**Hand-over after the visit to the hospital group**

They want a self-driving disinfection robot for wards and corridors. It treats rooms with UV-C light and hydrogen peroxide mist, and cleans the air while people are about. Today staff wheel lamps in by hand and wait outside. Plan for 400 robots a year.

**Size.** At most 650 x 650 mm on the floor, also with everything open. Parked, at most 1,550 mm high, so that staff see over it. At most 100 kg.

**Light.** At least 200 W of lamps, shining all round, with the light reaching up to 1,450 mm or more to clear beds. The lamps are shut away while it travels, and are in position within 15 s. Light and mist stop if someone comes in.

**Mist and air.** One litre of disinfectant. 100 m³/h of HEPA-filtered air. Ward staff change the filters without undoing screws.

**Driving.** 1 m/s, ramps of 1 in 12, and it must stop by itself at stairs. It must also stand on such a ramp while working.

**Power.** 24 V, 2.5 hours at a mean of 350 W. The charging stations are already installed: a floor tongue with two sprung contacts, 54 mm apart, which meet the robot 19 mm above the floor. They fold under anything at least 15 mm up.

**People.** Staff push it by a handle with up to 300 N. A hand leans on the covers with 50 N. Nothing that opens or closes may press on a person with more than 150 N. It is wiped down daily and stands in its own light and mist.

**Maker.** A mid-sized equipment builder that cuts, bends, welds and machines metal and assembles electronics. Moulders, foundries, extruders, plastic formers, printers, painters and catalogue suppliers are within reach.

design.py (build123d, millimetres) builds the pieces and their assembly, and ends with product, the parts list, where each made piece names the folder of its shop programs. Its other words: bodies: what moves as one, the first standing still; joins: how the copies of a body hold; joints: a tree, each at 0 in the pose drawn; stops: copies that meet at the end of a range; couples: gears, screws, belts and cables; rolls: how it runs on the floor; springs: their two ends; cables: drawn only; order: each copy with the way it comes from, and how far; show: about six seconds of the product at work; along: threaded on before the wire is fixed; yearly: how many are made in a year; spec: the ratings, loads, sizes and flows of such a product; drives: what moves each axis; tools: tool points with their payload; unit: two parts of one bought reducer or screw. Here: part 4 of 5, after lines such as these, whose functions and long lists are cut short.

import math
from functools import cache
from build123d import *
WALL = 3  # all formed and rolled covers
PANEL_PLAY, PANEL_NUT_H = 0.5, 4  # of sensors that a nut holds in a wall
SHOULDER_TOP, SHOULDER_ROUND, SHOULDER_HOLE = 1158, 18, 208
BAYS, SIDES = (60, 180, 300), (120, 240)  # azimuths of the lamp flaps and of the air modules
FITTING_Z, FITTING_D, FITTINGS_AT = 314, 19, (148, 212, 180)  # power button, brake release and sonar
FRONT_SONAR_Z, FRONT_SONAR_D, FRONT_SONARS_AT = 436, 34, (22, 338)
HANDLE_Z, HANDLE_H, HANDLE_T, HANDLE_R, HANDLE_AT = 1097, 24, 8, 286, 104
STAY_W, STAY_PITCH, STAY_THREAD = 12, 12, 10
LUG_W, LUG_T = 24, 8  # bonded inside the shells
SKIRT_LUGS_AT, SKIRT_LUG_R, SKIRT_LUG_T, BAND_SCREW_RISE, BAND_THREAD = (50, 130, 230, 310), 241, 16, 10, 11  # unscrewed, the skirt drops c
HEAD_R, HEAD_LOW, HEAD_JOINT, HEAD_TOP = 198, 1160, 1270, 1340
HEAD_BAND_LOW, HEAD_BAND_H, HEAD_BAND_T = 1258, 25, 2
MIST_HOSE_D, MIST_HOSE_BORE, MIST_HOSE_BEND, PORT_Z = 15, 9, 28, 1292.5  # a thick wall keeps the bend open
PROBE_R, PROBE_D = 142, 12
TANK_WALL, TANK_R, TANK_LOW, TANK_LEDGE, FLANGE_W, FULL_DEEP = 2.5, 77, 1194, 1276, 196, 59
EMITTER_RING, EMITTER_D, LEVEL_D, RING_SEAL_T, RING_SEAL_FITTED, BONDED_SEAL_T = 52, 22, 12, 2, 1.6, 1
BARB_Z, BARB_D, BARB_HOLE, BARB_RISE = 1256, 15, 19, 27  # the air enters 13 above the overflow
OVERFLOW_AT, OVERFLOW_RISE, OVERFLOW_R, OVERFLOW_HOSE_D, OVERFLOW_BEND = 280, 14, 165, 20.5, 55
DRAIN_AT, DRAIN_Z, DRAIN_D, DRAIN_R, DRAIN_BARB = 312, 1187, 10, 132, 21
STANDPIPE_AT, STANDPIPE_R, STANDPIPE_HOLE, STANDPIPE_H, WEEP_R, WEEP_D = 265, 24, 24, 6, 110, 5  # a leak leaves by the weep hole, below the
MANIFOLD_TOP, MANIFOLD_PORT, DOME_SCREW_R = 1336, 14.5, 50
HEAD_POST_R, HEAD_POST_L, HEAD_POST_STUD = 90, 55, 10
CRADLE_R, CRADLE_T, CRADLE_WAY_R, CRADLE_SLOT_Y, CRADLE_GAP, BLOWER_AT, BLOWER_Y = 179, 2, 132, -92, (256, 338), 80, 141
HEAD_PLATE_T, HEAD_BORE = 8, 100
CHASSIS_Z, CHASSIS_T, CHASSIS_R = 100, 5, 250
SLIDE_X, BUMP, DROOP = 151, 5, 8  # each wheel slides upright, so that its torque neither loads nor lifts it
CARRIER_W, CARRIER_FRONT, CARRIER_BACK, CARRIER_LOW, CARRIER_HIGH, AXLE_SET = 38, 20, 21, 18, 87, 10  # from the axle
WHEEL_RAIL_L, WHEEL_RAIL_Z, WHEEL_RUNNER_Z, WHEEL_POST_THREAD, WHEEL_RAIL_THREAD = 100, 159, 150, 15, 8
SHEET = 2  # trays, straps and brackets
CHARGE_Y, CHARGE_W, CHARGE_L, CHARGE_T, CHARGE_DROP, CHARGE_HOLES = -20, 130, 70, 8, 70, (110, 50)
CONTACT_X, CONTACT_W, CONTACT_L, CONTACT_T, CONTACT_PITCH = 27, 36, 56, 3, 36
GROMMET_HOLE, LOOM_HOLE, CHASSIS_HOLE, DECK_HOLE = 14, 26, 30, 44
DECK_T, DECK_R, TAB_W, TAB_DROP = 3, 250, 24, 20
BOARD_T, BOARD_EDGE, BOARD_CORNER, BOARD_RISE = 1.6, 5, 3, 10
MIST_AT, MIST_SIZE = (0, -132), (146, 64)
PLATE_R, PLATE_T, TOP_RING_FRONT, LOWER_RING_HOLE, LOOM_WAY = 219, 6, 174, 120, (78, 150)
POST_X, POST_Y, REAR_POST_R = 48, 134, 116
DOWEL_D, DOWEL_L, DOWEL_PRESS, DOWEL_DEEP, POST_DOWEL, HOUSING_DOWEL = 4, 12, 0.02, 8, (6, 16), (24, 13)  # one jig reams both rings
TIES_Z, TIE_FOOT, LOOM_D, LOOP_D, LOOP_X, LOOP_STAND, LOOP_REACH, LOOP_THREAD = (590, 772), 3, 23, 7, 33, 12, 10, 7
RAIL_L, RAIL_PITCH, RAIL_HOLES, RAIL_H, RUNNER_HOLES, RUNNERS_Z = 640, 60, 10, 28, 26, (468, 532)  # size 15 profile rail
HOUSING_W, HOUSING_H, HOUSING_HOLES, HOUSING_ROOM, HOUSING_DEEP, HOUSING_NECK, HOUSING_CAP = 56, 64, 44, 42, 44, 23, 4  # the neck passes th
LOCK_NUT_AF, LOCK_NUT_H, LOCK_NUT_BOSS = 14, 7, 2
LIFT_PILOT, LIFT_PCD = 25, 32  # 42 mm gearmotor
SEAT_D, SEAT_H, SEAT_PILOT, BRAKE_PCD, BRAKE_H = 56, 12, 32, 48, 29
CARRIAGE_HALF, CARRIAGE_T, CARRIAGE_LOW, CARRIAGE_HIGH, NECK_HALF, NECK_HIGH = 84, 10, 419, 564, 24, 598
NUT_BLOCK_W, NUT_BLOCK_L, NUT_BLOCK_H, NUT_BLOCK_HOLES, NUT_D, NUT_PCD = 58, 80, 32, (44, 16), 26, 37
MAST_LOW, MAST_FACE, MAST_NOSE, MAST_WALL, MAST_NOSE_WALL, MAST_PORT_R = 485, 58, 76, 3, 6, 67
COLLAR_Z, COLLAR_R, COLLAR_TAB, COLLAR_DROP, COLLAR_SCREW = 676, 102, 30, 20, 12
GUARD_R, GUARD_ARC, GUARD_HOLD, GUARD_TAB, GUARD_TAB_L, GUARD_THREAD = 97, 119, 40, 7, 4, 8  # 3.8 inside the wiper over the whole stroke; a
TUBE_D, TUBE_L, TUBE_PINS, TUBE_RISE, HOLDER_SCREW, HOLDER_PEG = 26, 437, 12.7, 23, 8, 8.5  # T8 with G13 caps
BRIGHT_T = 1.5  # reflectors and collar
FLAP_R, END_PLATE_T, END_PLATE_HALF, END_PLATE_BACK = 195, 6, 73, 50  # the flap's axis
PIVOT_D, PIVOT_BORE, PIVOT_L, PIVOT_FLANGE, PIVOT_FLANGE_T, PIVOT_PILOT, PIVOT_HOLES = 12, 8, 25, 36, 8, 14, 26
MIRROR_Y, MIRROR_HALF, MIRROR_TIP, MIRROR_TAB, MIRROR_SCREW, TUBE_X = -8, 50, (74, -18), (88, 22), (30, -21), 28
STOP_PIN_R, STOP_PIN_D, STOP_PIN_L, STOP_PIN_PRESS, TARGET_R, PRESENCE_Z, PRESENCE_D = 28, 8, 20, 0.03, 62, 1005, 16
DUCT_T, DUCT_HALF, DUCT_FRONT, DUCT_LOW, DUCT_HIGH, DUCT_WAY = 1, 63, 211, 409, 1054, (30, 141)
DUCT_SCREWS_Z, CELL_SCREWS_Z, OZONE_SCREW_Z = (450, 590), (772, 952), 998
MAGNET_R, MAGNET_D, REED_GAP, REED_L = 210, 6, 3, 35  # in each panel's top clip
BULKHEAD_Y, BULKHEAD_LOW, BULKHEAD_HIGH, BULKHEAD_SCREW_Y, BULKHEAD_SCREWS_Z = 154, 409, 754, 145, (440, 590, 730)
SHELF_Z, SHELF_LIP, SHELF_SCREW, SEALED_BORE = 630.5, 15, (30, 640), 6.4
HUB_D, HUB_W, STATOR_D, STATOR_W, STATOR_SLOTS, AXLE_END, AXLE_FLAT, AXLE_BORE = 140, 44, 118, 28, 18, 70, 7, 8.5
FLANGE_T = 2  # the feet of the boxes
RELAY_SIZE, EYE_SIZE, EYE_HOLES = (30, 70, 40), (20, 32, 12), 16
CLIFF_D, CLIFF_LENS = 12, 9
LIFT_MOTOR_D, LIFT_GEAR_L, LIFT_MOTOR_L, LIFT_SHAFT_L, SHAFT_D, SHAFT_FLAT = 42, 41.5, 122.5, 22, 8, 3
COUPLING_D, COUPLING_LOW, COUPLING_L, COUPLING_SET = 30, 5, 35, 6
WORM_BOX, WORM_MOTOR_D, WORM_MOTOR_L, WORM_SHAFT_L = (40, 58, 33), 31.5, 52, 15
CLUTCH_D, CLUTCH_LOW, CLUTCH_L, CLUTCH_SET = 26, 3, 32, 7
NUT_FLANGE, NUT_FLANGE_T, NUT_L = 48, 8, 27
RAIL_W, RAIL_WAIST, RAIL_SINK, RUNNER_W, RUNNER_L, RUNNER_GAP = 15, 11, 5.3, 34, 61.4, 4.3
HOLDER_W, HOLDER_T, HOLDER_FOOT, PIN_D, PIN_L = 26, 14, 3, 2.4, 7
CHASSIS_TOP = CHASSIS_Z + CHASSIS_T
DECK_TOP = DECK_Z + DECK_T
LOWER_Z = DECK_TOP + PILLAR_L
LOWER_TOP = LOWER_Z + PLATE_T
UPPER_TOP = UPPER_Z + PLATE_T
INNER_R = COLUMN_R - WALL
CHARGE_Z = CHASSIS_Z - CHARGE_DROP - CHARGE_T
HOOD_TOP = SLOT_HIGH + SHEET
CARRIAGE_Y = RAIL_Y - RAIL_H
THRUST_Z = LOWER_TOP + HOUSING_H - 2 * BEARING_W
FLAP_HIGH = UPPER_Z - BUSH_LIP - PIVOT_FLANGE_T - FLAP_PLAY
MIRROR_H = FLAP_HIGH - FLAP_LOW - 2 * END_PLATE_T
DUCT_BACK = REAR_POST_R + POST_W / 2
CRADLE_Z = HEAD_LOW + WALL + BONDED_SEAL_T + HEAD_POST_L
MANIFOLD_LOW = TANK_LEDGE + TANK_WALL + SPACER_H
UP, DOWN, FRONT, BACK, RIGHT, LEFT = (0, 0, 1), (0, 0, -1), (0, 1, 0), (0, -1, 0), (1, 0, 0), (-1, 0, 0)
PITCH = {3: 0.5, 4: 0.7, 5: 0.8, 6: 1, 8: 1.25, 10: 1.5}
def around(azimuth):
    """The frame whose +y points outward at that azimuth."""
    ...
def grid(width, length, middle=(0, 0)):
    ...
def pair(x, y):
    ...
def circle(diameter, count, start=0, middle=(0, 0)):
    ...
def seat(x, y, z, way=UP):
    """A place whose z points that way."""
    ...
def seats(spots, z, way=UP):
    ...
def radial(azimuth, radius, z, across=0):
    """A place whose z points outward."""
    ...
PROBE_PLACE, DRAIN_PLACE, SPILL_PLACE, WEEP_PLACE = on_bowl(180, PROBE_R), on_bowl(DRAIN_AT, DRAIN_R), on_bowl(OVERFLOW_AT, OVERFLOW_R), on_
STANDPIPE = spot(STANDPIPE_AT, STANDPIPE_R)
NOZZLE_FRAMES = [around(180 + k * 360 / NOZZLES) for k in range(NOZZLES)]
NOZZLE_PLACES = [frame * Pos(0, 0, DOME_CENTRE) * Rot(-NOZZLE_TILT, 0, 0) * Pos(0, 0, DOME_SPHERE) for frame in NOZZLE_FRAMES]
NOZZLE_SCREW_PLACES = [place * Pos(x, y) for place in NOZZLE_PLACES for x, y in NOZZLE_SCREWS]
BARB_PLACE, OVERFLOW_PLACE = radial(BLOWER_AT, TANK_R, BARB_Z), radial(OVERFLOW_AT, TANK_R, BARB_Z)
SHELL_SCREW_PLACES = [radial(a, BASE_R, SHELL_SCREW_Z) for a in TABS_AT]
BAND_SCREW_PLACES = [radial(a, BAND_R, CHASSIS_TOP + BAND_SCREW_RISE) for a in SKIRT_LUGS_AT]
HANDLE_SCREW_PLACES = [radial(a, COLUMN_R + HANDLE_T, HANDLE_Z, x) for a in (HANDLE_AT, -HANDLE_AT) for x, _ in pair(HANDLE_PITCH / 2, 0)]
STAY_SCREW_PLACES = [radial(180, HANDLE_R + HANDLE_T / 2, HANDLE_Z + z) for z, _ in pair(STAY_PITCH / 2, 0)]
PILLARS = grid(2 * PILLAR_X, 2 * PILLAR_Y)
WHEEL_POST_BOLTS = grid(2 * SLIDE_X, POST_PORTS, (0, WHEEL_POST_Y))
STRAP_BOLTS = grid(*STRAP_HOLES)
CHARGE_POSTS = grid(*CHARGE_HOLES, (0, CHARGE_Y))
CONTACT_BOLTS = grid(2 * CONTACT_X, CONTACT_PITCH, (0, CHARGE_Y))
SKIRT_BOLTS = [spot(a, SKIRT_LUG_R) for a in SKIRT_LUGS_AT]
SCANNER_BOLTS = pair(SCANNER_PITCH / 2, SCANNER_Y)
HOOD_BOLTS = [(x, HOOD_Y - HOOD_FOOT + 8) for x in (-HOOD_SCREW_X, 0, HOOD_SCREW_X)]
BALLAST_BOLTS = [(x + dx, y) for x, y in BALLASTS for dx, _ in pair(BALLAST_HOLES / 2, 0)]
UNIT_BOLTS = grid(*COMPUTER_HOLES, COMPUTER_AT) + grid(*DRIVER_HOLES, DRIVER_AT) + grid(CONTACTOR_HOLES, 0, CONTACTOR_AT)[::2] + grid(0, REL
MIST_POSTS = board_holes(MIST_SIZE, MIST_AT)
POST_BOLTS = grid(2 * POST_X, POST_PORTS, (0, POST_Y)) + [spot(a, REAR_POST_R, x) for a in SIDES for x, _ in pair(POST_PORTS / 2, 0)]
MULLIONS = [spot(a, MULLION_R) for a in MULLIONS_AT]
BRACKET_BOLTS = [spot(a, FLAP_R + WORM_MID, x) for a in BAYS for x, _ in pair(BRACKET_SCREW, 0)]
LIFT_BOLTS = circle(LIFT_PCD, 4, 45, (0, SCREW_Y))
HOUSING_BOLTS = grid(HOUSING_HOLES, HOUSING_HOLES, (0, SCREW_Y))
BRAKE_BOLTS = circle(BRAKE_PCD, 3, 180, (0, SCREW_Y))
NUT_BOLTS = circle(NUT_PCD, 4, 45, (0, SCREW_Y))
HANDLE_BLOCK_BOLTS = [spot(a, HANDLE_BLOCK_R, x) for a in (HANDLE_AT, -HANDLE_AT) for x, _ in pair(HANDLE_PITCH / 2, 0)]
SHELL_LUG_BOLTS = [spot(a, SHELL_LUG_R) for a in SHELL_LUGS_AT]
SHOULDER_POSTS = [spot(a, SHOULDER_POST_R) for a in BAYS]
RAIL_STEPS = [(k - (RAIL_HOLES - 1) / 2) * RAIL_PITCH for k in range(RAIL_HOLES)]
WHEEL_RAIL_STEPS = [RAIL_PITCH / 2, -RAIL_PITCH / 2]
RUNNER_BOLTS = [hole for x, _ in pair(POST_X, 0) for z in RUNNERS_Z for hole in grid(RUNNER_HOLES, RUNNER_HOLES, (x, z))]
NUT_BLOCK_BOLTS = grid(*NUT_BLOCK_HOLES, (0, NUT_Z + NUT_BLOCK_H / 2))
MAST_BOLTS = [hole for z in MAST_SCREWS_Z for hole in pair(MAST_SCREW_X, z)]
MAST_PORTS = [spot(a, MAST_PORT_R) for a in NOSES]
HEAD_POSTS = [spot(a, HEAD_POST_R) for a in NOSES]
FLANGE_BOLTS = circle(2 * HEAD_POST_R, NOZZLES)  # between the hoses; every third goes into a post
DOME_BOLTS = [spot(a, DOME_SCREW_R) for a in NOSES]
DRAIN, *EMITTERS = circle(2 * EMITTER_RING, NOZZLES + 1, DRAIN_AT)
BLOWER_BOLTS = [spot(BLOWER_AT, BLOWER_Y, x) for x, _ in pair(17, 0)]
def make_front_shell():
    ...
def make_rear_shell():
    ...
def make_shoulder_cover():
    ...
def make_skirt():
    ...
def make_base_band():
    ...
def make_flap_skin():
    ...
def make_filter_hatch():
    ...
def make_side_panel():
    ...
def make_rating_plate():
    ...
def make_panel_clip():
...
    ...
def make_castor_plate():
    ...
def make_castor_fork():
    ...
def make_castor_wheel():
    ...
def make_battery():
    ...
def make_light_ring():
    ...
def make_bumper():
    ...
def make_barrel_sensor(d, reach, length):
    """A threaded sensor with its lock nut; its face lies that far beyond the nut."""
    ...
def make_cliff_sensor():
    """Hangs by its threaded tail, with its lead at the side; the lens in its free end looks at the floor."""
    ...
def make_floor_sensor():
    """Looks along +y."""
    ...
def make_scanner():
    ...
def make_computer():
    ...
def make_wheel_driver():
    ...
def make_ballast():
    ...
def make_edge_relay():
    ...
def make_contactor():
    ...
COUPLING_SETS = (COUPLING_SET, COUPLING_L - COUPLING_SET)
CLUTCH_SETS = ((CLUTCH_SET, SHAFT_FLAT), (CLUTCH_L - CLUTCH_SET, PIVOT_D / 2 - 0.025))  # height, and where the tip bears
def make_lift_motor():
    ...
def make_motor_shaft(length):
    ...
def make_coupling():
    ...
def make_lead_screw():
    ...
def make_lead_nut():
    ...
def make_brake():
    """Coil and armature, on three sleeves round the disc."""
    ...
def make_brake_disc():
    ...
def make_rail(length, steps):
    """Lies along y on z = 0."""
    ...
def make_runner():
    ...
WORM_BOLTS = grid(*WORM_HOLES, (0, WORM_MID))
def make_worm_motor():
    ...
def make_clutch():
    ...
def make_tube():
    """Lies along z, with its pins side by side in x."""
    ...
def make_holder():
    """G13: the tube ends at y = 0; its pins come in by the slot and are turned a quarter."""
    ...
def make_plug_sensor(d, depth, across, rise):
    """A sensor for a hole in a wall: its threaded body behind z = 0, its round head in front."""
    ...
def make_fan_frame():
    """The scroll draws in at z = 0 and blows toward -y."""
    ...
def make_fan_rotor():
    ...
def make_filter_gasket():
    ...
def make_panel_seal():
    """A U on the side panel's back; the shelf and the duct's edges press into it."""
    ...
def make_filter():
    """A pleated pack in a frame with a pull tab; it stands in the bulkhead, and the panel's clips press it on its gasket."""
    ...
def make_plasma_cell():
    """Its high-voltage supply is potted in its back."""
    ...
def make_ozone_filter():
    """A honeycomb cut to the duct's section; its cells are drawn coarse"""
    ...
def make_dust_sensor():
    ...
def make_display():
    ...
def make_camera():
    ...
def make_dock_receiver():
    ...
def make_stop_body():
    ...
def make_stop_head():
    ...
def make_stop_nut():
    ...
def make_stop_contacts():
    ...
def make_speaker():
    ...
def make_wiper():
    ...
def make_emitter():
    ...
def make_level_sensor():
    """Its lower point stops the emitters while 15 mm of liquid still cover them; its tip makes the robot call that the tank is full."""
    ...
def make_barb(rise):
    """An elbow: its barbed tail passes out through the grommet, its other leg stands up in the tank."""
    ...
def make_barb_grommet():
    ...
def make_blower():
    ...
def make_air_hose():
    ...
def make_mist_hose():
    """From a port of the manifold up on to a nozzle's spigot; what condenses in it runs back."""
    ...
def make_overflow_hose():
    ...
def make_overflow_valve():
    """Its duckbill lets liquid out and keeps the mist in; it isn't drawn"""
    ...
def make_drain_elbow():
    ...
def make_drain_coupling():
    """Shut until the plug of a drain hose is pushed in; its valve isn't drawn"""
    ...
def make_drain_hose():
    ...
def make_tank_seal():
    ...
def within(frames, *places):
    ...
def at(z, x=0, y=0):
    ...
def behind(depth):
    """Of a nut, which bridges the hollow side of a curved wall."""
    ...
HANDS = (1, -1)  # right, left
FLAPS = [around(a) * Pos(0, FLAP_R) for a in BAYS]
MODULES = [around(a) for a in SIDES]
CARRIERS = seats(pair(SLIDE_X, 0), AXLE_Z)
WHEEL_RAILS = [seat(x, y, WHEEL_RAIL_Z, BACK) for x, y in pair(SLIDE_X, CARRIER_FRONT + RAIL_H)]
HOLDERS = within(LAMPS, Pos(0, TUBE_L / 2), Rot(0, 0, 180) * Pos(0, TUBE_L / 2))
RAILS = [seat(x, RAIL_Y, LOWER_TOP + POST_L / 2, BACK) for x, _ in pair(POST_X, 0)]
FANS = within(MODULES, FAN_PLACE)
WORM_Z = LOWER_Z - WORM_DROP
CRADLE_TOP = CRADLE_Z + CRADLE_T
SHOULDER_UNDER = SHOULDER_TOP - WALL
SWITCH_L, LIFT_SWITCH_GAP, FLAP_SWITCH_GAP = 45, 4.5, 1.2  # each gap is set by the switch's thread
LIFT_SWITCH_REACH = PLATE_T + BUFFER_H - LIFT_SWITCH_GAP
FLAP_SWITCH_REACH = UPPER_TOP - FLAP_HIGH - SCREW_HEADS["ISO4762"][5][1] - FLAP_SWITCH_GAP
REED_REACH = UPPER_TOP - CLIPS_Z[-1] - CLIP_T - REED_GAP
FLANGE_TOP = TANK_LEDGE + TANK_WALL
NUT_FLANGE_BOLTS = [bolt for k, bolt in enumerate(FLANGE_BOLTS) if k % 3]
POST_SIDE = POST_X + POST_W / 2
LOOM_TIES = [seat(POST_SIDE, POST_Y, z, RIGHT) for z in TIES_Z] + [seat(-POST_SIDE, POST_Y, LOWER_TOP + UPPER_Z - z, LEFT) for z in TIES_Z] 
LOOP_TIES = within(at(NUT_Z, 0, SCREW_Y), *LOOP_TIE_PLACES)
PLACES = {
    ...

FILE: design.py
    # Head
    "Head plate": at(HEAD_LOW - HEAD_PLATE_T),
    "Head bowl": at(0),
    "Head band": at(HEAD_BAND_LOW),
    "Peroxide probe": [PROBE_PLACE],
    "Drain coupling": [DRAIN_PLACE],
    "Sensor nut": [PROBE_PLACE * behind(WALL + 0.17), DRAIN_PLACE, *seats([(0, 0), DRAIN], TANK_LOW + TANK_WALL)],
    "Overflow valve": [SPILL_PLACE],
    "Overflow nut": [SPILL_PLACE * behind(WALL + 0.29)],
    "Bowl grommet": at(HEAD_LOW + WALL, *STANDPIPE),
    "Post seal": seats(HEAD_POSTS, HEAD_LOW + WALL),
    "Head post": seats(HEAD_POSTS, HEAD_LOW + WALL + BONDED_SEAL_T) + seats(HEAD_POSTS, CRADLE_TOP),
    "Cradle": at(CRADLE_Z),
    "Cradle nut": seats(MIST_POSTS, CRADLE_Z, DOWN),
    "Mist board": at(CRADLE_TOP + BOARD_RISE, *MIST_AT),
    "Blower": [around(BLOWER_AT) * Pos(0, BLOWER_Y, CRADLE_TOP)],
    "Reservoir": at(0),
    "Mist emitter": seats(EMITTERS, TANK_LOW),
    "Emitter seal": seats(EMITTERS, TANK_LOW),
    "Emitter nut": seats(EMITTERS, TANK_LOW + TANK_WALL),
    "Level sensor": at(TANK_LOW),
    "Floor seal": seats([(0, 0), DRAIN], TANK_LOW),
    "Drain elbow": [around(DRAIN_AT) * Pos(0, EMITTER_RING, TANK_LOW)],
    "Drain hose": [radial(DRAIN_AT, 0, DRAIN_Z)],
    "Barb grommet": [BARB_PLACE, OVERFLOW_PLACE],
    "Hose barb": [BARB_PLACE],
    "Air hose": [BARB_PLACE],
    "Overflow elbow": [OVERFLOW_PLACE],
    "Overflow hose": [around(OVERFLOW_AT)],
    "Tank seal": at(FLANGE_TOP),
    "Flange spacer": seats(FLANGE_BOLTS, FLANGE_TOP),
    "Flange nut": seats(NUT_FLANGE_BOLTS, TANK_LEDGE, DOWN),
    "Mist hose": NOZZLE_FRAMES,
    "Manifold": at(0),
    "Manifold insert": seats(DOME_BOLTS, MANIFOLD_TOP),
    "Filler seal": at(MANIFOLD_TOP),
    "Head dome": at(0),
    "Nozzle": NOZZLE_PLACES,
    "Nozzle insert": NOZZLE_SCREW_PLACES,
    "Filler cap": at(HEAD_TOP),
}

SCREWS = {  # all that go into plain metal threads have a locking patch (DIN 267-28)
    "Charge block screw": ("ISO10642 M4x14", seats(CHARGE_POSTS, CHARGE_Z, DOWN)),
    "Contact screw": ("ISO10642 M3x16", seats(CONTACT_BOLTS, CHARGE_Z - CONTACT_T, DOWN)),
    "Pillar screw": ("ISO7380 M8x20", seats(PILLARS, LOWER_TOP)),
    "Pillar stud": ("ROD M8x35", seats(PILLARS, DECK_TOP + 16)),
    "Axle screw": ("ISO4026 M8x12", within(CARRIERS, *[place * Pos(0, 0, AXLE_FLAT + 12 - CARRIER_BACK) for place in AXLE_SET_PLACES])),
    "Carrier screw": ("ISO4762 M4x45", within(CARRIERS, *CARRIER_BOLT_PLACES)),
    "Wheel rail screw": ("ISO4762 M4x16", within(WHEEL_RAILS, *[Pos(0, step, RAIL_W - RAIL_SINK) for step in WHEEL_RAIL_STEPS])),
    "Wheel post screw": ("ISO4762 M6x16", seats(WHEEL_POST_BOLTS, CHASSIS_Z, DOWN) + seats(WHEEL_POST_BOLTS, DECK_TOP)),
    "Strap screw": ("ISO4762 M5x10", seats(STRAP_BOLTS, CHASSIS_TOP + 2 * SHEET)),
    "Skirt lug screw": ("ISO4762 M4x20", seats(SKIRT_BOLTS, CHASSIS_TOP + SKIRT_LUG_T)),
    "Band screw": ("ISO7380 M4x12", BAND_SCREW_PLACES),
    "Shell lug screw": ("ISO4762 M4x14", seats(SHELL_LUG_BOLTS, UPPER_TOP + LUG_T)),
    "Guide screw": ("ISO4762 M6x16", seats(pair(SLIDE_X, 0), DECK_TOP)),
    "Scanner screw": ("ISO4762 M3x6", within(PLACES["Laser scanner"], *seats(SCANNER_FEET, -SHEET, DOWN))),
    "Scanner bracket screw": ("ISO4762 M4x8", seats(SCANNER_BOLTS, DECK_TOP)),
    "Hood screw": ("ISO4762 M4x8", seats(HOOD_BOLTS, DECK_TOP + SHEET)),
    "Floor sensor screw": ("TAPPING 2.9x19", within(PLACES["Floor sensor"], *seats(EYE_BOLTS, EYE_SIZE[2]))),
    "Box screw": ("ISO4762 M4x8", seats(UNIT_BOLTS, DECK_TOP + FLANGE_T) + seats(BALLAST_BOLTS, HOOD_TOP + FLANGE_T)),
    "Board screw": ("ISO4762 M3x6", within(PLACES["Board post"], *at(BOARD_RISE + BOARD_T))),
    "Post screw": ("ISO4762 M6x20", seats(POST_BOLTS, LOWER_Z, DOWN) + seats(POST_BOLTS, UPPER_TOP)),
    "Mullion screw": ("ISO4762 M5x16", seats(MULLIONS, LOWER_Z, DOWN) + seats(MULLIONS, UPPER_TOP)),
    "Tie screw": ("ISO4762 M4x8", within(LOOM_TIES + LOOP_TIES, *at(TIE_FOOT))),
    "Rail screw": ("ISO4762 M4x16", within(RAILS, *[Pos(0, step, RAIL_W - RAIL_SINK) for step in RAIL_STEPS])),
    "Lift motor screw": ("ISO4762 M4x12", seats(LIFT_BOLTS, LOWER_TOP)),
    "Coupling screw": ("ISO4026 M5x10", within(PLACES["Coupling"], *[seat(0, SHAFT_FLAT + 10, z, FRONT) for z in COUPLING_SETS])),
    "Bearing block screw": ("ISO4762 M5x16", seats(HOUSING_BOLTS, LOWER_Z, DOWN)),
    "Bearing cap screw": ("ISO4762 M4x12", seats(HOUSING_BOLTS, LOWER_TOP + HOUSING_H + HOUSING_CAP)),
    "Brake screw": ("ISO4762 M3x45", seats(BRAKE_BOLTS, UPPER_TOP + SEAT_H + BRAKE_H)),
    "Runner screw": ("ISO4762 M4x14", [seat(x, MAST_NOSE, z, BACK) for x, z in RUNNER_BOLTS]),
    "Nut block screw": ("ISO10642 M5x20", [seat(x, MAST_NOSE, z, BACK) for x, z in NUT_BLOCK_BOLTS]),
    "Lead nut screw": ("ISO4762 M5x40", seats(NUT_BOLTS, CARRIAGE_HIGH)),
    "Mast screw": ("ISO4762 M5x16", [seat(x, CARRIAGE_Y, z, FRONT) for x, z in MAST_BOLTS]),
    "Collar screw": ("ISO7380 M3x5", [radial(a, MAST_FACE + BRIGHT_T, COLLAR_Z - COLLAR_SCREW) for a in BAYS]),
    "Guard screw": ("ISO7380 M3x8", [radial(a, GUARD_R + BRIGHT_T, GUARD_SCREW_Z) for a in GUARD_AZIMUTHS]),
    "Flap motor screw": ("ISO4762 M4x8", within(FLAPS, *seats(WORM_BOLTS, WORM_Z + SHEET))),
    "Motor bracket screw": ("ISO4762 M4x8", seats(BRACKET_BOLTS, LOWER_Z - SHEET, DOWN)),
    "Clutch screw": ("ISO4026 M4x6", within(PLACES["Slip clutch"], *[seat(0, tip + 6, z, FRONT) for z, tip in CLUTCH_SETS])),
    "Pivot screw": ("ISO4762 M4x12", within(PLACES["Flap pivot"], *seats(pair(PIVOT_HOLES / 2, 0), -END_PLATE_T, DOWN))),
    "Reflector screw": ("ISO4762 M4x6", within(PLACES["Reflector"], *seats(pair(*MIRROR_SCREW), BRIGHT_T - MIRROR_H / 2), *seats(pair(*MIRROR_SCREW), MIRROR_H / 2 - BRIGHT_T, DOWN))),
    "Target screw": ("ISO4762 M5x6", within(FLAPS, Pos(TARGET_R, 0, FLAP_HIGH))),
    "Holder screw": ("TAPPING 2.9x9.5", within(HOLDERS, Pos(0, -HOLDER_SCREW, HOLDER_FOOT))),
    "Fan screw": ("TAPPING 3.5x9.5", within(FANS, *seats(FAN_BOLTS, 3))),
    "Shelf screw": ("TAPPING 2.9x6.5", within(MODULES, *SHELF_SCREW_PLACES)),
    "Bulkhead screw": ("TAPPING 2.9x6.5", within(MODULES, *[seat(hand * DUCT_HALF, BULKHEAD_SCREW_Y, z, way) for hand, way in zip(HANDS, (RIGHT, LEFT)) for z in BULKHEAD_SCREWS_Z])),
    "Duct screw": ("ISO4762 M4x6", within(MODULES, *[seat(0, DUCT_BACK + DUCT_T, z, FRONT) for z in DUCT_SCREWS_Z])),
    "Cell screw": ("ISO4762 M4x8", within(MODULES, *[seat(0, DUCT_BACK + DUCT_T + FLANGE_T, z, FRONT) for z in (*CELL_SCREWS_Z, OZONE_SCREW_Z)])),
    "Front shell screw": ("ISO7380 M5x10", SHELL_SCREW_PLACES[:2]),  # white heads
    "Rear shell screw": ("ISO7380 M5x10", SHELL_SCREW_PLACES[2:]),
    "Handle block screw": ("ISO4762 M5x50", seats(HANDLE_BLOCK_BOLTS, UPPER_TOP + HANDLE_BLOCK_H)),
    "Handle screw": ("ISO10642 M5x20", HANDLE_SCREW_PLACES),
    "Stay screw": ("ISO10642 M4x16", STAY_SCREW_PLACES),
    "Inner stay screw": ("ISO4762 M4x12", [around(180) * seat(0, INNER_R, HANDLE_Z + z, BACK) for z, _ in pair(STAY_PITCH / 2, 0)]),
    "Shoulder cover screw": ("ISO7380 M4x10", seats(SHOULDER_POSTS, SHOULDER_TOP)),
    "Head plate screw": ("ISO10642 M6x20", seats(MAST_PORTS, HEAD_LOW)),
    "Blower screw": ("TAPPING 3.5x9.5", seats(BLOWER_BOLTS, CRADLE_TOP + FLANGE_T)),
    "Flange screw": ("ISO4762 M5x14", seats(NUT_FLANGE_BOLTS, MANIFOLD_LOW + TANK_WALL)),
    "Reservoir screw": ("ISO4762 M5x14", seats(HEAD_POSTS, MANIFOLD_LOW + TANK_WALL)),
    "Dome screw": ("ISO7380 M4x10", seats(DOME_BOLTS, HEAD_TOP)),
    "Nozzle screw": ("ISO7380 M3x10", within(NOZZLE_SCREW_PLACES, *at(NOZZLE_DISH))),
}
PLACES.update({name: places for name, (_, places) in SCREWS.items()})


def copies(name, piece=None):
    """The piece at each of its places; a screw is made from its standard's name."""
    piece = piece or make_screw(SCREWS[name][0])
    return [place * piece for place in PLACES[name]]


if __name__ == "__main__":
    assembly = Compound(children=[
        *copies("Chassis plate", make_chassis_plate()),  # Chassis plate
        *copies("Chassis ring", make_chassis_ring()),  # Chassis ring
        *copies("Light ring", make_light_ring()),  # Light ring
        *copies("Chassis grommet", make_grommet(CHASSIS_HOLE, CHASSIS_T)),  # Chassis grommet
        *copies("Foot stud", make_clinch_stud()),  # Foot stud
        *copies("Castor stud", make_clinch_stud()),  # Castor stud
        *copies("Castor nut", make_locknut(8, 13, 6.8, 9.2)),  # Castor nut
        *copies("Castor plate", make_castor_plate()),  # Castor plate
        *copies("Castor fork", make_castor_fork()),  # Castor fork
        *copies("Castor wheel", make_castor_wheel()),  # Castor wheel
        *copies("Charge post", make_standoff(4, 7, CHARGE_DROP, CHASSIS_T)),  # Charge post
        *copies("Charge block", make_charge_block()),  # Charge block
        *copies("Charge pad", make_charge_pad()),  # Charge pad
        *copies("Contact nut", make_locknut(3, 5.5, 2.4, 4)),  # Contact nut
        *copies("Cliff sensor", make_cliff_sensor()),  # Cliff sensor
        *copies("Droop pad", make_pad()),  # Droop pad
        *copies("Wheel post", make_wheel_post()),  # Wheel post
        *copies("Wheel rail", make_rail(WHEEL_RAIL_L, WHEEL_RAIL_STEPS)),  # Wheel rail
        *copies("Wheel runner", make_runner()),  # Wheel runner
        *copies("Wheel carrier", make_wheel_carrier()),  # Wheel carrier
        *copies("Hub stator", make_hub_stator()),  # Hub stator
        *copies("Hub rotor", make_hub_rotor()),  # Hub rotor
        *copies("Tyre", make_tyre()),  # Tyre
        *copies("Wheel spring", make_wheel_spring()),  # Wheel spring
        *copies("Spring guide", make_spring_guide()),  # Spring guide
        *copies("Bump pad", make_pad()),  # Bump pad
        *copies("Pillar", make_pillar()),  # Pillar
        *copies("Battery tray", make_battery_tray()),  # Battery tray
        *copies("Battery", make_battery()),  # Battery
        *copies("Battery strap", make_battery_strap()),  # Battery strap
        *copies("Strap pad", make_strap_pad()),  # Strap pad
        *copies("Skirt", make_skirt()),  # Skirt
        *copies("Base band", make_base_band()),  # Base band
        *copies("Skirt lug", make_skirt_lug()),  # Skirt lug
        *copies("Bumper", make_bumper()),  # Bumper
        *copies("Deck", make_deck()),  # Deck
        *copies("Deck grommet", make_grommet(DECK_HOLE, DECK_T)),  # Deck grommet
        *copies("Deck nut", make_clinch_nut(4)),  # Deck nut
        *copies("Tab nut", make_clinch_nut(5)),  # Tab nut
        *copies("Bracket nut", make_clinch_nut(4)),  # Bracket nut
        *copies("Hood nut", make_clinch_nut(4)),  # Hood nut
        *copies("Dust sensor", make_dust_sensor()),  # Dust sensor
        *copies("Floor sensor", make_floor_sensor()),  # Floor sensor
        *copies("Scanner bracket", make_scanner_bracket()),  # Scanner bracket
        *copies("Laser scanner", make_scanner()),  # Laser scanner
        *copies("Scanner hood", make_scanner_hood()),  # Scanner hood
        *copies("Hood grommet", make_grommet(GROMMET_HOLE, SHEET)),  # Hood grommet
        *copies("Ballast", make_ballast()),  # Ballast
        *copies("Computer", make_computer()),  # Computer
        *copies("Wheel driver", make_wheel_driver()),  # Wheel driver
        *copies("Contactor", make_contactor()),  # Contactor
        *copies("Edge relay", make_edge_relay()),  # Edge relay
        *copies("Board post", make_standoff(3, 5.5, BOARD_RISE, 4)),  # Board post
        *copies("Power board", make_power_board()),  # Power board
        *copies("Motion board", make_motion_board()),  # Motion board
        *copies("Lower ring", make_lower_ring()),  # Lower ring
        *copies("Ring grommet", make_grommet(GROMMET_HOLE, PLATE_T, SEALED_BORE)),  # Ring grommet
        *copies("Loom grommet", make_grommet(LOOM_HOLE, PLATE_T)),  # Loom grommet
        *copies("Top ring", make_top_ring()),  # Top ring
        *copies("Dowel", make_dowel(DOWEL_D, DOWEL_L)),  # Dowel
        *copies("Sensor board", make_sensor_board()),  # Sensor board
        *copies("Post", make_post()),  # Post
        *copies("Mullion", make_mullion()),  # Mullion
        *copies("Loom tie", make_cable_tie(LOOM_D, LOOM_WAY[1] - POST_Y, LOOM_WAY[0] - POST_SIDE)),  # Loom tie
        *copies("Loop tie", make_cable_tie(LOOP_D, LOOP_REACH, LOOP_STAND)),  # Loop tie
        *copies("Rail", make_rail(RAIL_L, RAIL_STEPS)),  # Rail
        *copies("Runner", make_runner()),  # Runner
        *copies("Lift motor", make_lift_motor()),  # Lift motor
        *copies("Lift motor shaft", make_motor_shaft(LIFT_SHAFT_L)),  # Lift motor shaft
        *copies("Coupling", make_coupling()),  # Coupling
        *copies("Bearing block", make_bearing_block()),  # Bearing block
        *copies("Bearing cap", make_bearing_cap()),  # Bearing cap
        *copies("Thrust bearing inner ring", make_inner_ring()),  # Thrust bearing inner ring
        *copies("Thrust bearing outer ring", make_outer_ring()),  # Thrust bearing outer ring
        *copies("Lock nut", make_lock_nut()),  # Lock nut
        *copies("Lead screw", make_lead_screw()),  # Lead screw
        *copies("Lead nut", make_lead_nut()),  # Lead nut
        *copies("Top bearing inner ring", make_inner_ring()),  # Top bearing inner ring
        *copies("Top bearing outer ring", make_outer_ring()),  # Top bearing outer ring
        *copies("Brake seat", make_brake_seat()),  # Brake seat
        *copies("Brake", make_brake()),  # Brake
        *copies("Brake disc", make_brake_disc()),  # Brake disc
        *copies("Buffer", make_buffer()),  # Buffer
        *copies("Lift switch", make_barrel_sensor(8, LIFT_SWITCH_REACH, SWITCH_L)),  # Lift switch
        *copies("Carriage", make_carriage()),  # Carriage
        *copies("Nut block", make_nut_block()),  # Nut block
        *copies("Mast", make_mast()),  # Mast
        *copies("Mast collar", make_mast_collar()),  # Mast collar
        *copies("Mast guard", make_mast_guard()),  # Mast guard
        *copies("Flap bush", make_bush()),  # Flap bush
        *copies("Motor bracket", make_motor_bracket()),  # Motor bracket
        *copies("Flap motor", make_worm_motor()),  # Flap motor
        *copies("Flap motor shaft", make_motor_shaft(WORM_SHAFT_L)),  # Flap motor shaft
        *copies("Slip clutch", make_clutch()),  # Slip clutch
        *copies("Flap plate", make_flap_plate()),  # Flap plate
        *copies("Flap pivot", make_flap_pivot()),  # Flap pivot
        *copies("Cable liner", make_cable_liner()),  # Cable liner
        *copies("Stop pin", make_dowel(STOP_PIN_D, STOP_PIN_L)),  # Stop pin
        *copies("Reflector", make_reflector()),  # Reflector
        *copies("Presence sensor", make_plug_sensor(PRESENCE_D, 18, 20, 9)),  # Presence sensor
        *copies("Presence nut", make_panel_nut(PRESENCE_D)),  # Presence nut
        *copies("Flap skin", make_flap_skin()),  # Flap skin
        *copies("Flap rib", make_flap_rib()),  # Flap rib
        *copies("Flap switch", make_barrel_sensor(8, FLAP_SWITCH_REACH, SWITCH_L)),  # Flap switch
        *copies("Lamp holder", make_holder()),  # Lamp holder
        *copies("UV lamp", make_tube()),  # UV lamp
        *copies("Air duct", make_air_duct()),  # Air duct
        *copies("Fan bulkhead", make_fan_bulkhead()),  # Fan bulkhead
        *copies("Bulkhead grommet", make_grommet(GROMMET_HOLE, DUCT_T, SEALED_BORE)),  # Bulkhead grommet
        *copies("Filter shelf", make_filter_shelf()),  # Filter shelf
        *copies("Fan frame", make_fan_frame()),  # Fan frame
        *copies("Fan rotor", make_fan_rotor()),  # Fan rotor
        *copies("HEPA filter", make_filter()),  # HEPA filter
        *copies("Plasma cell", make_plasma_cell()),  # Plasma cell
        *copies("Ozone filter", make_ozone_filter()),  # Ozone filter
        *copies("Filter gasket", make_filter_gasket()),  # Filter gasket

        *copies("Floor pad", make_floor_pad()),  # Floor pad
        *copies("Roof pad", make_roof_pad()),  # Roof pad
        *copies("Panel seal", make_panel_seal()),  # Panel seal
        *copies("Side panel", make_side_panel()),  # Side panel
        *copies("Filter hatch", make_filter_hatch()),  # Filter hatch
        *copies("Panel clip", make_panel_clip()),  # Panel clip
        *copies("Panel magnet", make_magnet()),  # Panel magnet
        *copies("Panel switch", make_barrel_sensor(8, REED_REACH, REED_L)),  # Panel switch
        *copies("Front shell", make_front_shell()),  # Front shell
        *copies("Rear shell", make_rear_shell()),  # Rear shell
        *copies("Shell lug", make_shell_lug()),  # Shell lug
        *copies("Shell hook", make_shell_hook()),  # Shell hook
        *copies("Lap strip", make_lap_strip()),  # Lap strip
        *copies("Display", make_display()),  # Display
        *copies("Camera", make_camera()),  # Camera
        *copies("Stop button body", make_stop_body()),  # Stop button body
        *copies("Stop button head", make_stop_head()),  # Stop button head
        *copies("Stop button nut", make_stop_nut()),  # Stop button nut
        *copies("Stop button contacts", make_stop_contacts()),  # Stop button contacts
        *copies("Power button", make_plug_sensor(FITTING_D, 26, 22, 2)),  # Power button
        *copies("Brake release switch", make_plug_sensor(FITTING_D, 26, 22, 2)),  # Brake release switch
        *copies("Rear sonar", make_plug_sensor(FITTING_D, 18, 22, 2)),  # Rear sonar
        *copies("Front sonar", make_plug_sensor(FITTING_D, 18, FRONT_SONAR_D, 2)),  # Front sonar
        *copies("Fitting nut", make_panel_nut(FITTING_D)),  # Fitting nut
        *copies("Dock receiver", make_dock_receiver()),  # Dock receiver
        *copies("Rating plate", make_rating_plate()),  # Rating plate
        *copies("Handle", make_handle()),  # Handle
        *copies("Handle block", make_handle_block()),  # Handle block
        *copies("Handle stay", make_handle_stay()),  # Handle stay
        *copies("Shoulder post", make_standoff(4, 7, SHOULDER_UNDER - UPPER_TOP, 5)),  # Shoulder post
        *copies("Shoulder cover", make_shoulder_cover()),  # Shoulder cover
        *copies("Shoulder lip", make_shoulder_lip()),  # Shoulder lip
        *copies("Wiper", make_wiper()),  # Wiper
        *copies("Loudspeaker", make_speaker()),  # Loudspeaker
        *copies("Head plate", make_head_plate()),  # Head plate
        *copies("Head bowl", make_head_bowl()),  # Head bowl
        *copies("Head band", make_head_band()),  # Head band
        *copies("Peroxide probe", make_plug_sensor(PROBE_D, 20, 16, 6)),  # Peroxide probe
        *copies("Sensor nut", make_panel_nut(PROBE_D)),  # Sensor nut
        *copies("Drain coupling", make_drain_coupling()),  # Drain coupling
        *copies("Overflow valve", make_overflow_valve()),  # Overflow valve
        *copies("Overflow nut", make_panel_nut(FITTING_D)),  # Overflow nut
        *copies("Bowl grommet", make_grommet(STANDPIPE_HOLE, WALL, rise=STANDPIPE_H)),  # Bowl grommet
        *copies("Post seal", make_bonded_seal()),  # Post seal
        *copies("Head post", make_standoff(5, 8, HEAD_POST_L, HEAD_POST_STUD)),  # Head post
        *copies("Cradle", make_cradle()),  # Cradle
        *copies("Cradle nut", make_clinch_nut(3)),  # Cradle nut
        *copies("Mist board", make_mist_board()),  # Mist board
        *copies("Blower", make_blower()),  # Blower
        *copies("Reservoir", make_reservoir()),  # Reservoir
        *copies("Mist emitter", make_emitter()),  # Mist emitter
        *copies("Emitter seal", make_ring_seal(EMITTER_D)),  # Emitter seal
        *copies("Emitter nut", make_panel_nut(EMITTER_D)),  # Emitter nut
        *copies("Level sensor", make_level_sensor()),  # Level sensor
        *copies("Floor seal", make_ring_seal(LEVEL_D)),  # Floor seal
        *copies("Drain elbow", make_drain_elbow()),  # Drain elbow
        *copies("Drain hose", make_drain_hose()),  # Drain hose
        *copies("Barb grommet", make_barb_grommet()),  # Barb grommet
        *copies("Hose barb", make_barb(BARB_RISE)),  # Hose barb
        *copies("Air hose", make_air_hose()),  # Air hose
        *copies("Overflow elbow", make_barb(OVERFLOW_RISE)),  # Overflow elbow
        *copies("Overflow hose", make_overflow_hose()),  # Overflow hose
        *copies("Tank seal", make_tank_seal()),  # Tank seal
        *copies("Flange spacer", make_spacer()),  # Flange spacer
        *copies("Flange nut", make_locknut(5, 8, 4.7, 6.2)),  # Flange nut
        *copies("Mist hose", make_mist_hose()),  # Mist hose
        *copies("Manifold", make_manifold()),  # Manifold
        *copies("Manifold insert", make_insert()),  # Manifold insert
        *copies("Filler seal", make_filler_seal()),  # Filler seal
        *copies("Head dome", make_head_dome()),  # Head dome
        *copies("Nozzle", make_nozzle()),  # Nozzle
        *copies("Nozzle insert", make_nozzle_insert()),  # Nozzle insert
        *copies("Filler cap", make_filler_cap()),  # Filler cap
        *copies("Charge block screw"),  # Charge block screw
        *copies("Contact screw"),  # Contact screw
        *copies("Pillar screw"),  # Pillar screw
        *copies("Pillar stud"),  # Pillar stud
        *copies("Axle screw"),  # Axle screw
        *copies("Carrier screw"),  # Carrier screw
        *copies("Wheel rail screw"),  # Wheel rail screw
        *copies("Wheel post screw"),  # Wheel post screw
        *copies("Strap screw"),  # Strap screw
        *copies("Skirt lug screw"),  # Skirt lug screw
        *copies("Band screw"),  # Band screw
        *copies("Shell lug screw"),  # Shell lug screw
        *copies("Guide screw"),  # Guide screw
        *copies("Scanner screw"),  # Scanner screw
        *copies("Scanner bracket screw"),  # Scanner bracket screw
        *copies("Hood screw"),  # Hood screw
        *copies("Floor sensor screw"),  # Floor sensor screw
        *copies("Box screw"),  # Box screw
        *copies("Board screw"),  # Board screw
        *copies("Post screw"),  # Post screw
        *copies("Mullion screw"),  # Mullion screw
        *copies("Tie screw"),  # Tie screw
        *copies("Rail screw"),  # Rail screw
        *copies("Lift motor screw"),  # Lift motor screw
        *copies("Coupling screw"),  # Coupling screw
        *copies("Bearing block screw"),  # Bearing block screw
        *copies("Bearing cap screw"),  # Bearing cap screw
        *copies("Brake screw"),  # Brake screw
        *copies("Runner screw"),  # Runner screw
        *copies("Nut block screw"),  # Nut block screw
        *copies("Lead nut screw"),  # Lead nut screw
        *copies("Mast screw"),  # Mast screw
        *copies("Collar screw"),  # Collar screw
        *copies("Guard screw"),  # Guard screw
        *copies("Flap motor screw"),  # Flap motor screw
        *copies("Motor bracket screw"),  # Motor bracket screw
        *copies("Clutch screw"),  # Clutch screw
        *copies("Pivot screw"),  # Pivot screw
        *copies("Reflector screw"),  # Reflector screw
        *copies("Target screw"),  # Target screw
        *copies("Holder screw"),  # Holder screw
        *copies("Fan screw"),  # Fan screw
        *copies("Shelf screw"),  # Shelf screw
        *copies("Bulkhead screw"),  # Bulkhead screw
        *copies("Duct screw"),  # Duct screw
        *copies("Cell screw"),  # Cell screw
        *copies("Front shell screw"),  # Front shell screw
        *copies("Rear shell screw"),  # Rear shell screw
        *copies("Handle block screw"),  # Handle block screw
        *copies("Handle screw"),  # Handle screw
        *copies("Stay screw"),  # Stay screw
        *copies("Inner stay screw"),  # Inner stay screw
        *copies("Shoulder cover screw"),  # Shoulder cover screw
        *copies("Head plate screw"),  # Head plate screw
        *copies("Blower screw"),  # Blower screw
        *copies("Flange screw"),  # Flange screw
        *copies("Reservoir screw"),  # Reservoir screw
        *copies("Dome screw"),  # Dome screw
        *copies("Nozzle screw"),  # Nozzle screw
    ])


# ======================================================================== What the pieces are

WHITE, BLACK, GREY = "#f2f2ee plastic", "black plastic", "#d9dad8 plastic"
STEEL, SHEET_STEEL, GALVANISED, STAINLESS = "mild steel S235", "steel DC01", "galvanised steel DX51D", "stainless steel 304"
ALLOY, SHEET_ALLOY, EXTRUDED = "aluminium 6061-T6", "aluminium 5052-H32", "aluminium 6063-T6"


def thread(d, place, start, end, male=False, pitch=None):
    """A thread along the z of that place."""
    return {"male": male, "d": d, "pitch": pitch or PITCH[d], "from": tuple((place * Pos(0, 0, start)).position), "to": tuple((place * Pos(0, 0, end)).position)}


def tapped(d, places, depth):
    return [thread(d, place, 0, -depth) for place in places]


def standoff_threads(d, length, stud):
    return [thread(d, Pos(), -0.5, -stud, True), thread(d, Pos(), length, length - 2 * d)]


def unit(name, material, finish, grams, threads=(), **more):
    return {"bought": name, "material": material, "finish": finish, "grams": grams, **({"threads": list(threads)} if threads else {}), **more}


MADE = {
    "Front shell": ("ASA", WHITE), "Rear shell": ("ASA", WHITE), "Shoulder cover": ("ASA", WHITE), "Skirt": ("ASA", WHITE),
    "Base band": ("ASA", BLACK), "Flap skin": ("ASA", WHITE), "Filter hatch": ("ASA", WHITE), "Side panel": ("ASA", WHITE),
    "Panel clip": ("ABS", WHITE), "Skirt lug": ("ABS", WHITE), "Shell lug": ("ABS", WHITE), "Rating plate": (STAINLESS, "grey stainless steel"),
    "Handle": (STAINLESS, "polished stainless steel"), "Handle stay": (ALLOY, "aluminium"), "Handle block": (ALLOY, "aluminium"),
    "Head bowl": ("ASA", WHITE), "Head dome": ("ASA", WHITE), "Head band": ("ASA", GREY), "Nozzle": ("ASA", WHITE), "Filler cap": ("ASA", WHITE),
    "Reservoir": ("PP", "white plastic"), "Manifold": ("PP", "white plastic"), "Cradle": (SHEET_ALLOY, "aluminium"), "Head plate": (SHEET_ALLOY, "aluminium"),
    "Power board": ("FR4", "green"), "Motion board": ("FR4", "green"), "Mist board": ("FR4", "green"), "Sensor board": ("FR4", "green"),
    "Chassis plate": (STEEL, "black paint"), "Chassis ring": (STEEL, "black paint"), "Deck": (STEEL, "zinc steel"), "Pillar": ("free-cutting steel 11SMnPb30", "zinc steel"),
    "Wheel carrier": (ALLOY, "aluminium"), "Wheel post": (ALLOY, "aluminium"), "Wheel spring": ("spring steel", "steel"), "Spring guide": ("acetal (POM)", BLACK),
    "Battery tray": (GALVANISED, "zinc steel"), "Battery strap": (GALVANISED, "zinc steel"), "Charge block": ("acetal (POM)", BLACK), "Charge pad": ("copper", "nickel"),
    "Scanner bracket": (GALVANISED, "zinc steel"), "Scanner hood": (SHEET_STEEL, "black paint"),
    "Lower ring": (SHEET_ALLOY, "aluminium"), "Top ring": (SHEET_ALLOY, "aluminium"), "Post": (EXTRUDED, "aluminium"), "Mast": (EXTRUDED, "polished aluminium"),
    "Bearing block": (ALLOY, "aluminium"), "Bearing cap": (STAINLESS, "stainless steel"), "Brake seat": ("steel C45", "blackened steel"),
    "Carriage": (SHEET_ALLOY, "aluminium"), "Nut block": (ALLOY, "aluminium"), "Mast collar": (SHEET_ALLOY, "aluminium"),
    "Flap plate": (SHEET_ALLOY, "aluminium"), "Flap pivot": ("stainless steel 303", "stainless steel"), "Reflector": (SHEET_ALLOY, "polished aluminium"),
    "Motor bracket": (GALVANISED, "zinc steel"), "Air duct": (GALVANISED, "zinc steel"), "Fan bulkhead": (GALVANISED, "zinc steel"),
    "Mullion": (EXTRUDED, "aluminium"), "Flap rib": ("ABS", WHITE), "Floor pad": ("foam", "dark grey foam"), "Roof pad": ("foam", "dark grey foam"),
    "Mast guard": (SHEET_ALLOY, "aluminium"), "Filter shelf": (GALVANISED, "zinc steel"), "Shell hook": ("ABS", WHITE), "Lap strip": ("ASA", WHITE), "Shoulder lip": ("ASA", WHITE),
}

CASTOR = "plate swivel castor with short offset and riveted axle, wheel 75 x 25, 75 kg"
HUB_MOTOR = "brushless hub servo motor 24 V 200 W, 6.5 N m, 170 mm tyre, with encoder and spring brake"
LIFT_MOTOR = "planetary gear motor 42 mm, 24 V, 420 rpm, 0.8 N m, encoder"
LEAD_SCREW = "lead screw Tr16 x 8 with machined ends and bronze flange nut"
THRUST_BEARING = "angular contact ball bearing 7000, 10 x 26 x 8"
BRAKE = "spring-applied brake 1 N m, 24 V, bore 8, 56 x 29"
FLAP_MOTOR = "self-locking worm gear motor 24 V 15 W, 10 rpm, 3.5 N m, with plug"
FAN = "radial blower 97 x 33 with brushless motor 24 V 39 W, 6800 rpm, 97 m3/h, 1280 Pa"
STOP_BUTTON = "latching mushroom emergency stop switch D22, 2 NC, 24 V 3 A"
PAD = unit("push-in rubber bumper 10 x 3, for a 5 mm hole", "rubber", "black rubber", 0.4)
RUNNER = unit("profile rail carriage 15, standard, 11.4 kN", "bearing steel", "ground steel", 180, tapped(4, seats(grid(RUNNER_HOLES, RUNNER_HOLES), RAIL_H), 5))


def standoff(d, length, stud, grams):
    return unit(f"male-female hexagon standoff M{d} x {length} + {stud}", "brass", "nickel", grams, standoff_threads(d, length, stud))


def panel_thread(d, depth):
    return [thread(d, Pos(), -0.5, 0.5 - depth, True, 1)]


def panel_nut(d):
    return unit(f"knurled panel nut M{d} x 1", "PP", BLACK, 1, [thread(d, Pos(), 0, PANEL_NUT_H, False, 1)])


def grommet(hole, wall, grams):
    return unit(f"cable grommet for a {hole} mm hole, wall {wall}", "rubber EPDM", "black rubber", grams)


def sealing_grommet(wall, grams):
    return unit(f"membrane grommet for a {GROMMET_HOLE} mm hole, wall {wall}", "rubber EPDM", "black rubber", grams)


def hose(bore, outer, grams):
    return unit(f"silicone hose {bore} x {outer}", "silicone", "white silicone", grams, flexible=True)


def ring_seal(d):
    return unit(f"flat sealing ring {d} x {d + 6} x {RING_SEAL_T}", "rubber FKM", "black rubber", 0.7)


def barrel_sensor(name, d, reach, grams):
    return unit(f"{name} M{d} x 1, 24 V, with lock nut", "nickel brass", "nickel", grams, [thread(d, Pos(), 0, -reach, True, 1)])


BOUGHT = {
    "Light ring": unit("LED strip light 24 V 12 W, yellow, in a silicone sleeve", "silicone", "#ffd21e plastic", 110),
    "Castor plate": unit(CASTOR, "zinc steel", "zinc steel", 153),
    "Castor fork": unit(CASTOR, "zinc steel", "zinc steel", 194),
    "Castor wheel": unit(CASTOR, "polyurethane on nylon", "grey plastic", 87),
    "Charge post": standoff(4, CHARGE_DROP, CHASSIS_T, 24),
    **dict.fromkeys(("Foot stud", "Castor stud"), {"bought": "STUD M8x18"}),
    "Castor nut": {"bought": "ISO7040 M8"},
    "Contact nut": {"bought": "ISO10511 M3"},
    "Cliff sensor": barrel_sensor("optical cliff sensor, on while it sees the floor, side lead, tail", CLIFF_D, CHASSIS_T, 25),
    "Floor sensor": unit("optical distance switch to 1.5 m, on while it sees the floor, 24 V", "pbt", BLACK, 20),
    "Droop pad": PAD,
    "Bump pad": PAD,
    "Flap bush": unit("flanged plain bush 12 x 14 x 9, flange 20, plastic", "filled pa6", "dark grey plastic", 0.8),
    "Wheel rail": unit("profile rail 15, 100 long", "bearing steel", "ground steel", 145),
    "Wheel runner": RUNNER,
    "Hub stator": unit(HUB_MOTOR, "steel and copper", "steel", 1900),
    "Hub rotor": unit(HUB_MOTOR, "aluminium and steel", "black paint", 1300),
    "Tyre": unit(HUB_MOTOR, "polyurethane", "dark grey rubber", 400),
    "Battery": unit("LiFePO4 battery pack 24 V 40 Ah with protection, thermistor and 40 A fuse", "cells in a steel case", "dark blue paint", 11000),
    "Strap pad": unit("self-adhesive sponge rubber pad 50 x 30 x 3", "rubber EPDM", "black rubber", 1),
    "Bumper": unit("safety edge switch, rubber profile 25 x 12, 550 long, 24 V, with 8k2 end resistor", "rubber EPDM", "black rubber", 130),
    "Laser scanner": unit("2D laser scanner 270 degrees, 12 V 3 W, Ethernet", "polycarbonate and aluminium", BLACK, 130, tapped(3, seats(SCANNER_FEET, 0, DOWN), 6)),
    "Ballast": unit("electronic ballast 24 V, 3 x 25 W", "potted aluminium case", "aluminium", 220),
    "Computer": unit("fanless industrial computer 12 V 25 W with inertial unit, radio and CAN", "aluminium case", "dark grey paint", 900),
    "Wheel driver": unit("dual servo driver 24 V, 2 x 15 A, 30 A peak, CAN, brake outputs with a release input", "aluminium case", "black paint", 350),
    "Contactor": unit("DC contactor 50 A, coil 24 V", "pa6 and copper", BLACK, 160),
    "Edge relay": unit("safety relay 24 V 2 W for two safety edges with 8k2 end resistors, forced contacts", "pa6 and copper", "yellow plastic", 110),
    "Hood grommet": grommet(GROMMET_HOLE, SHEET, 0.5),
    "Ring grommet": sealing_grommet(PLATE_T, 1.2),
    "Bulkhead grommet": sealing_grommet(DUCT_T, 0.6),
    "Bowl grommet": unit(f"collared cable grommet for a {STANDPIPE_HOLE} mm hole, wall {WALL}", "rubber EPDM", "black rubber", 2.5),
    "Loom grommet": grommet(LOOM_HOLE, PLATE_T, 1.5),
    "Chassis grommet": grommet(CHASSIS_HOLE, CHASSIS_T, 1.5),
    "Deck grommet": grommet(DECK_HOLE, DECK_T, 2),
    "Loom tie": unit("cable tie 4.8 x 200 on a screw saddle", "pa6", BLACK, 3),
    "Loop tie": unit("cable tie 4.8 x 200 on a screw saddle, cut short", "pa6", BLACK, 2),
    "Cable liner": unit("flanged insulating sleeve 7 x 8.4 x 40", "silicone", "white silicone", 0.9),
    **dict.fromkeys(("Deck nut", "Bracket nut", "Hood nut"), {"bought": "CLINCH M4"}),
    "Tab nut": {"bought": "CLINCH M5"},
    "Cradle nut": {"bought": "CLINCH M3"},
    "Board post": standoff(3, BOARD_RISE, 4, 2.1),
    "Rail": unit("profile rail 15, 640 long", "bearing steel", "ground steel", 930),
    "Runner": RUNNER,
    "Dowel": {"bought": "ISO2338 4x12"},
    "Lift motor": unit(LIFT_MOTOR, "steel and zinc", "zinc steel", 660, tapped(4, seats(circle(LIFT_PCD, 4, 45), 0), 8)),
    "Lift motor shaft": unit(LIFT_MOTOR, "steel C45", "steel", 12),
    "Coupling": unit("flexible shaft coupling 30 x 35, bores 8 and 8, for set screws", "aluminium", "aluminium", 55, tapped(5, [seat(0, COUPLING_D / 2, z, FRONT) for z in COUPLING_SETS], 11)),
    "Thrust bearing inner ring": unit(THRUST_BEARING, "bearing steel", "steel", 6),
    "Thrust bearing outer ring": unit(THRUST_BEARING, "bearing steel", "steel", 14),
    "Top bearing inner ring": {"bought": "BEARING 6000"},
    "Top bearing outer ring": {"bought": "BEARING 6000"},
    "Lock nut": unit("self-locking bearing nut M10 x 0.75, 14 across flats, 7 high", "steel C45", "zinc steel", 5, [thread(10, Pos(), 0, LOCK_NUT_H, False, 0.75)]),
    "Lead screw": unit(LEAD_SCREW, "steel C45", "steel", 780, [thread(10, Pos(), THRUST_Z - LOCK_NUT_H - 0.5, THRUST_Z, True, 0.75)]),
    "Lead nut": unit(LEAD_SCREW, "bronze", "bronze", 185, tapped(5, seats(circle(NUT_PCD, 4, 45), 0), NUT_FLANGE_T)),
    "Brake": unit(BRAKE, STEEL, "zinc steel", 305),
    "Brake disc": unit(BRAKE, "steel hub with linings", "dark grey paint", 25),
    "Buffer": unit("rubber buffer 15 x 15 with stud M4", "rubber on a steel plate", "black rubber", 6, [thread(4, Pos(), 0, -PLATE_T, True)]),
    "Lift switch": barrel_sensor("inductive proximity sensor, 6 mm on all metals,", 8, LIFT_SWITCH_REACH, 18),
    "Flap switch": barrel_sensor("inductive proximity sensor, 2 mm on steel,", 8, FLAP_SWITCH_REACH, 18),
    "Flap motor": unit(FLAP_MOTOR, "zinc alloy and steel", "zinc steel", 390, tapped(4, seats(WORM_BOLTS, 0), 7)),
    "Flap motor shaft": unit(FLAP_MOTOR, "steel", "steel", 12),
    "Slip clutch": unit("friction slip coupling 1.5 N m, 26 x 32, bores 8 and 12, for set screws", "steel", "blackened steel", 95, tapped(4, [seat(0, CLUTCH_D / 2, z, FRONT) for z, _ in CLUTCH_SETS], 7)),
    "Stop pin": {"bought": "ISO2338 8x20"},
    "Presence sensor": unit("infrared presence sensor 24 V, contact shut while nobody is there, M16 x 1", "polyethylene", "white plastic", 8, panel_thread(PRESENCE_D, 18)),
    "Presence nut": panel_nut(PRESENCE_D),
    "Lamp holder": unit("G13 twist-in lamp holder with spring contact clip", "pbt, UV-stabilised", "white plastic", 9),
    "UV lamp": unit("UV-C germicidal lamp T8 25 W, G13", "glass", "#cfe6ff glass", 75),
    "Fan frame": unit(FAN, "pbt, glass-filled", BLACK, 120),
    "Fan rotor": unit(FAN, "pbt, glass-filled", "dark grey plastic", 60),
    "HEPA filter": unit("HEPA filter cassette H13, 123 x 220 x 45, with pull tab", "glass fibre paper in a plastic frame", "white", 220),
    "Filter gasket": unit("self-adhesive soft polyurethane foam tape 8 x 6, 5 kPa, 640 long", "foam", "dark grey foam", 2),
    "Panel seal": unit("self-adhesive soft polyurethane foam tape 9 x 3, 5 kPa, 960 long", "foam", "dark grey foam", 2),
    "Plasma cell": unit("plasma air cleaning cell 120 x 156 x 82 with potted supply, 24 V 10 W, in a finger-safe cage", "aluminium and ceramic", "aluminium", 640),
    "Ozone filter": unit("ozone catalyst honeycomb 123 x 90 x 25 in a frame", "aluminium", "dark grey paint", 150),
    "Panel switch": barrel_sensor("reed switch, shut by a magnet,", 8, REED_REACH, 10),
    "Panel magnet": {"bought": "MAGNET 6x3"},
    "Dust sensor": unit("PM2.5 and humidity sensor 12 V", "steel and plastic", "blue plastic", 40),
    "Display": unit("touch screen 7 inch, 12 V 4 W", "glass and steel", "black glass", 280),
    "Camera": unit("depth camera, USB 5 V 3 W", "aluminium and glass", "black glass", 75),
    "Stop button body": unit(STOP_BUTTON, "pa6", BLACK, 14, [thread(22, Pos(), -13, -0.5, True, 1.5)]),
    "Stop button head": unit(STOP_BUTTON, "pa6", "red plastic", 14),
    "Stop button nut": unit(STOP_BUTTON, "pa6", "grey plastic", 4, [thread(22, Pos(), -WALL - 6, -WALL, False, 1.5)]),
    "Stop button contacts": unit(STOP_BUTTON, "pa6", "grey plastic", 28),
    "Power button": unit("sealed touch switch 24 V, M19 x 1", "stainless steel", "dark grey steel", 22, panel_thread(FITTING_D, 18)),
    "Brake release switch": unit("sealed latching push switch 24 V 3 A, 1 NO and 1 NC, M19 x 1", "stainless steel", "stainless steel", 24, panel_thread(FITTING_D, 18)),
    "Rear sonar": unit("ultrasonic distance sensor 12 V, M19 x 1", "pbt", "#c8c9c6 plastic", 14, panel_thread(FITTING_D, 18)),
    "Front sonar": unit("wide-beam ultrasonic distance sensor 12 V, face 34, M19 x 1", "pbt", "dark grey plastic", 16, panel_thread(FITTING_D, 18)),
    **dict.fromkeys(("Fitting nut", "Overflow nut"), panel_nut(FITTING_D)),
    "Dock receiver": unit("infrared docking receiver 12 V", "polycarbonate", BLACK, 20),
    "Shoulder post": standoff(4, SHOULDER_UNDER - UPPER_TOP, 5, 31),
    "Wiper": unit("wiper seal profile, 650 long", "rubber EPDM", "grey rubber", 14),
    "Loudspeaker": unit("waterproof voice loudspeaker D50, 8 ohm, 2 W", "steel and polyester", BLACK, 30),
    "Peroxide probe": unit("hydrogen peroxide vapour probe 24 V, M12 x 1", "stainless steel", "stainless steel", 18, panel_thread(PROBE_D, 20)),
    "Sensor nut": panel_nut(PROBE_D),
    "Head post": standoff(5, HEAD_POST_L, HEAD_POST_STUD, 25),
    "Blower": unit("radial blower 50 x 20, 24 V 3 W", "pbt", BLACK, 35),
    "Mist emitter": unit("ultrasonic mist emitter 1.7 MHz, 20 mm glazed disc in a holder M22 x 1", "PP", "dark grey plastic", 10, [thread(EMITTER_D, Pos(), 0.5, 7.5, True, 1)]),
    "Emitter seal": ring_seal(EMITTER_D),
    "Emitter nut": panel_nut(EMITTER_D),
    "Level sensor": unit("two-point liquid level probe 5 V, M12 x 1", "polysulfone", "amber plastic", 10, [thread(LEVEL_D, Pos(), 0.5, 11, True, 1)]),
    "Floor seal": ring_seal(LEVEL_D),
    "Drain elbow": unit("bulkhead elbow M12 x 1 with 10 mm barb", "PP", "white plastic", 3, [thread(LEVEL_D, Pos(), 0.5, TANK_WALL + PANEL_NUT_H, True, 1)]),
    "Drain hose": hose(DRAIN_D - 0.5, DRAIN_D + 2.5, 3),
    "Drain coupling": unit("valved quick coupling M12 x 1 with 10 mm elbow barb", "PP", "white plastic", 4, [thread(PROBE_D, Pos(), -WALL, 7, True, 1)]),
    "Overflow valve": unit("duckbill outlet valve M19 x 1 with 15 mm barb", "PP", "white plastic", 4, panel_thread(FITTING_D, 11)),
    "Post seal": unit("bonded washer M5, 5.7 x 10 x 1, with FKM lip", "stainless steel 316", "stainless steel", 0.4),
    "Barb grommet": unit("top-hat tank grommet, bore 15, for a 19 mm hole", "rubber FKM", "black rubber", 2),
    "Hose barb": unit("barbed hose elbow 15 mm, long leg", "PP", "white plastic", 4),
    "Overflow elbow": unit("barbed hose elbow 15 mm", "PP", "white plastic", 3),
    "Air hose": hose(BARB_D - 0.5, BARB_D + 2.5, 3),
    "Overflow hose": hose(BARB_D - 0.5, OVERFLOW_HOSE_D, 17),
    "Mist hose": hose(MIST_HOSE_BORE, MIST_HOSE_D, 11),
    "Tank seal": unit("closed-cell silicone sponge strip 5 x 3, 520 long, joined to a ring", "foam", "grey foam", 2),
    "Flange spacer": unit("spacer 5.3 x 8 x 2", "PP", "white plastic", 0.1),
    "Flange nut": {"bought": "ISO7040 M5", "material": "stainless steel 316"},
    "Manifold insert": unit("knurled press-in threaded insert M4 with flange", "stainless steel", "stainless steel", 2, [thread(4, Pos(), 1, -TANK_WALL - 4)]),
    "Nozzle insert": unit("knurled press-in threaded insert M3 with flange", "stainless steel", "stainless steel", 0.5, [thread(3, Pos(), -0.6, -WALL - 1.4)]),
    "Filler seal": unit("sealing grommet, bore 64, for a 68 mm hole", "rubber FKM", "black rubber", 7),
}
SCREW_KINDS = {
    **dict.fromkeys(("Rear shell screw", "Stay screw", "Band screw"), {"finish": "blackened steel"}),
    **dict.fromkeys(("Flange screw", "Reservoir screw", "Dome screw"), {"material": "stainless steel 316"}),
    "Nozzle screw": {"material": "stainless steel 316", "finish": "blackened steel"},
    "Front shell screw": {"finish": "white paint"},
}


# ======================================================================== Bodies, joins and the order of assembly


def each(*names, part=0, of=1):
    """The copies of these pieces; or, of each, one share out of so many."""
    return [f"{name}-{k + 1}" for name in names for count in [len(PLACES[name]) // of] for k in range(part * count, (part + 1) * count)]


def place_of(copy):
    name, _, number = copy.rpartition("-")
    return PLACES[name][int(number) - 1]


def pointing(place, way=UP):
    return [round(v, 6) for v in (place * Pos(*way)).position - place.position]


def put(some, way=UP, travel=40, **more):
    return [{"put": some if isinstance(some, list) else each(some), "from": way, "travel": travel, **more}]
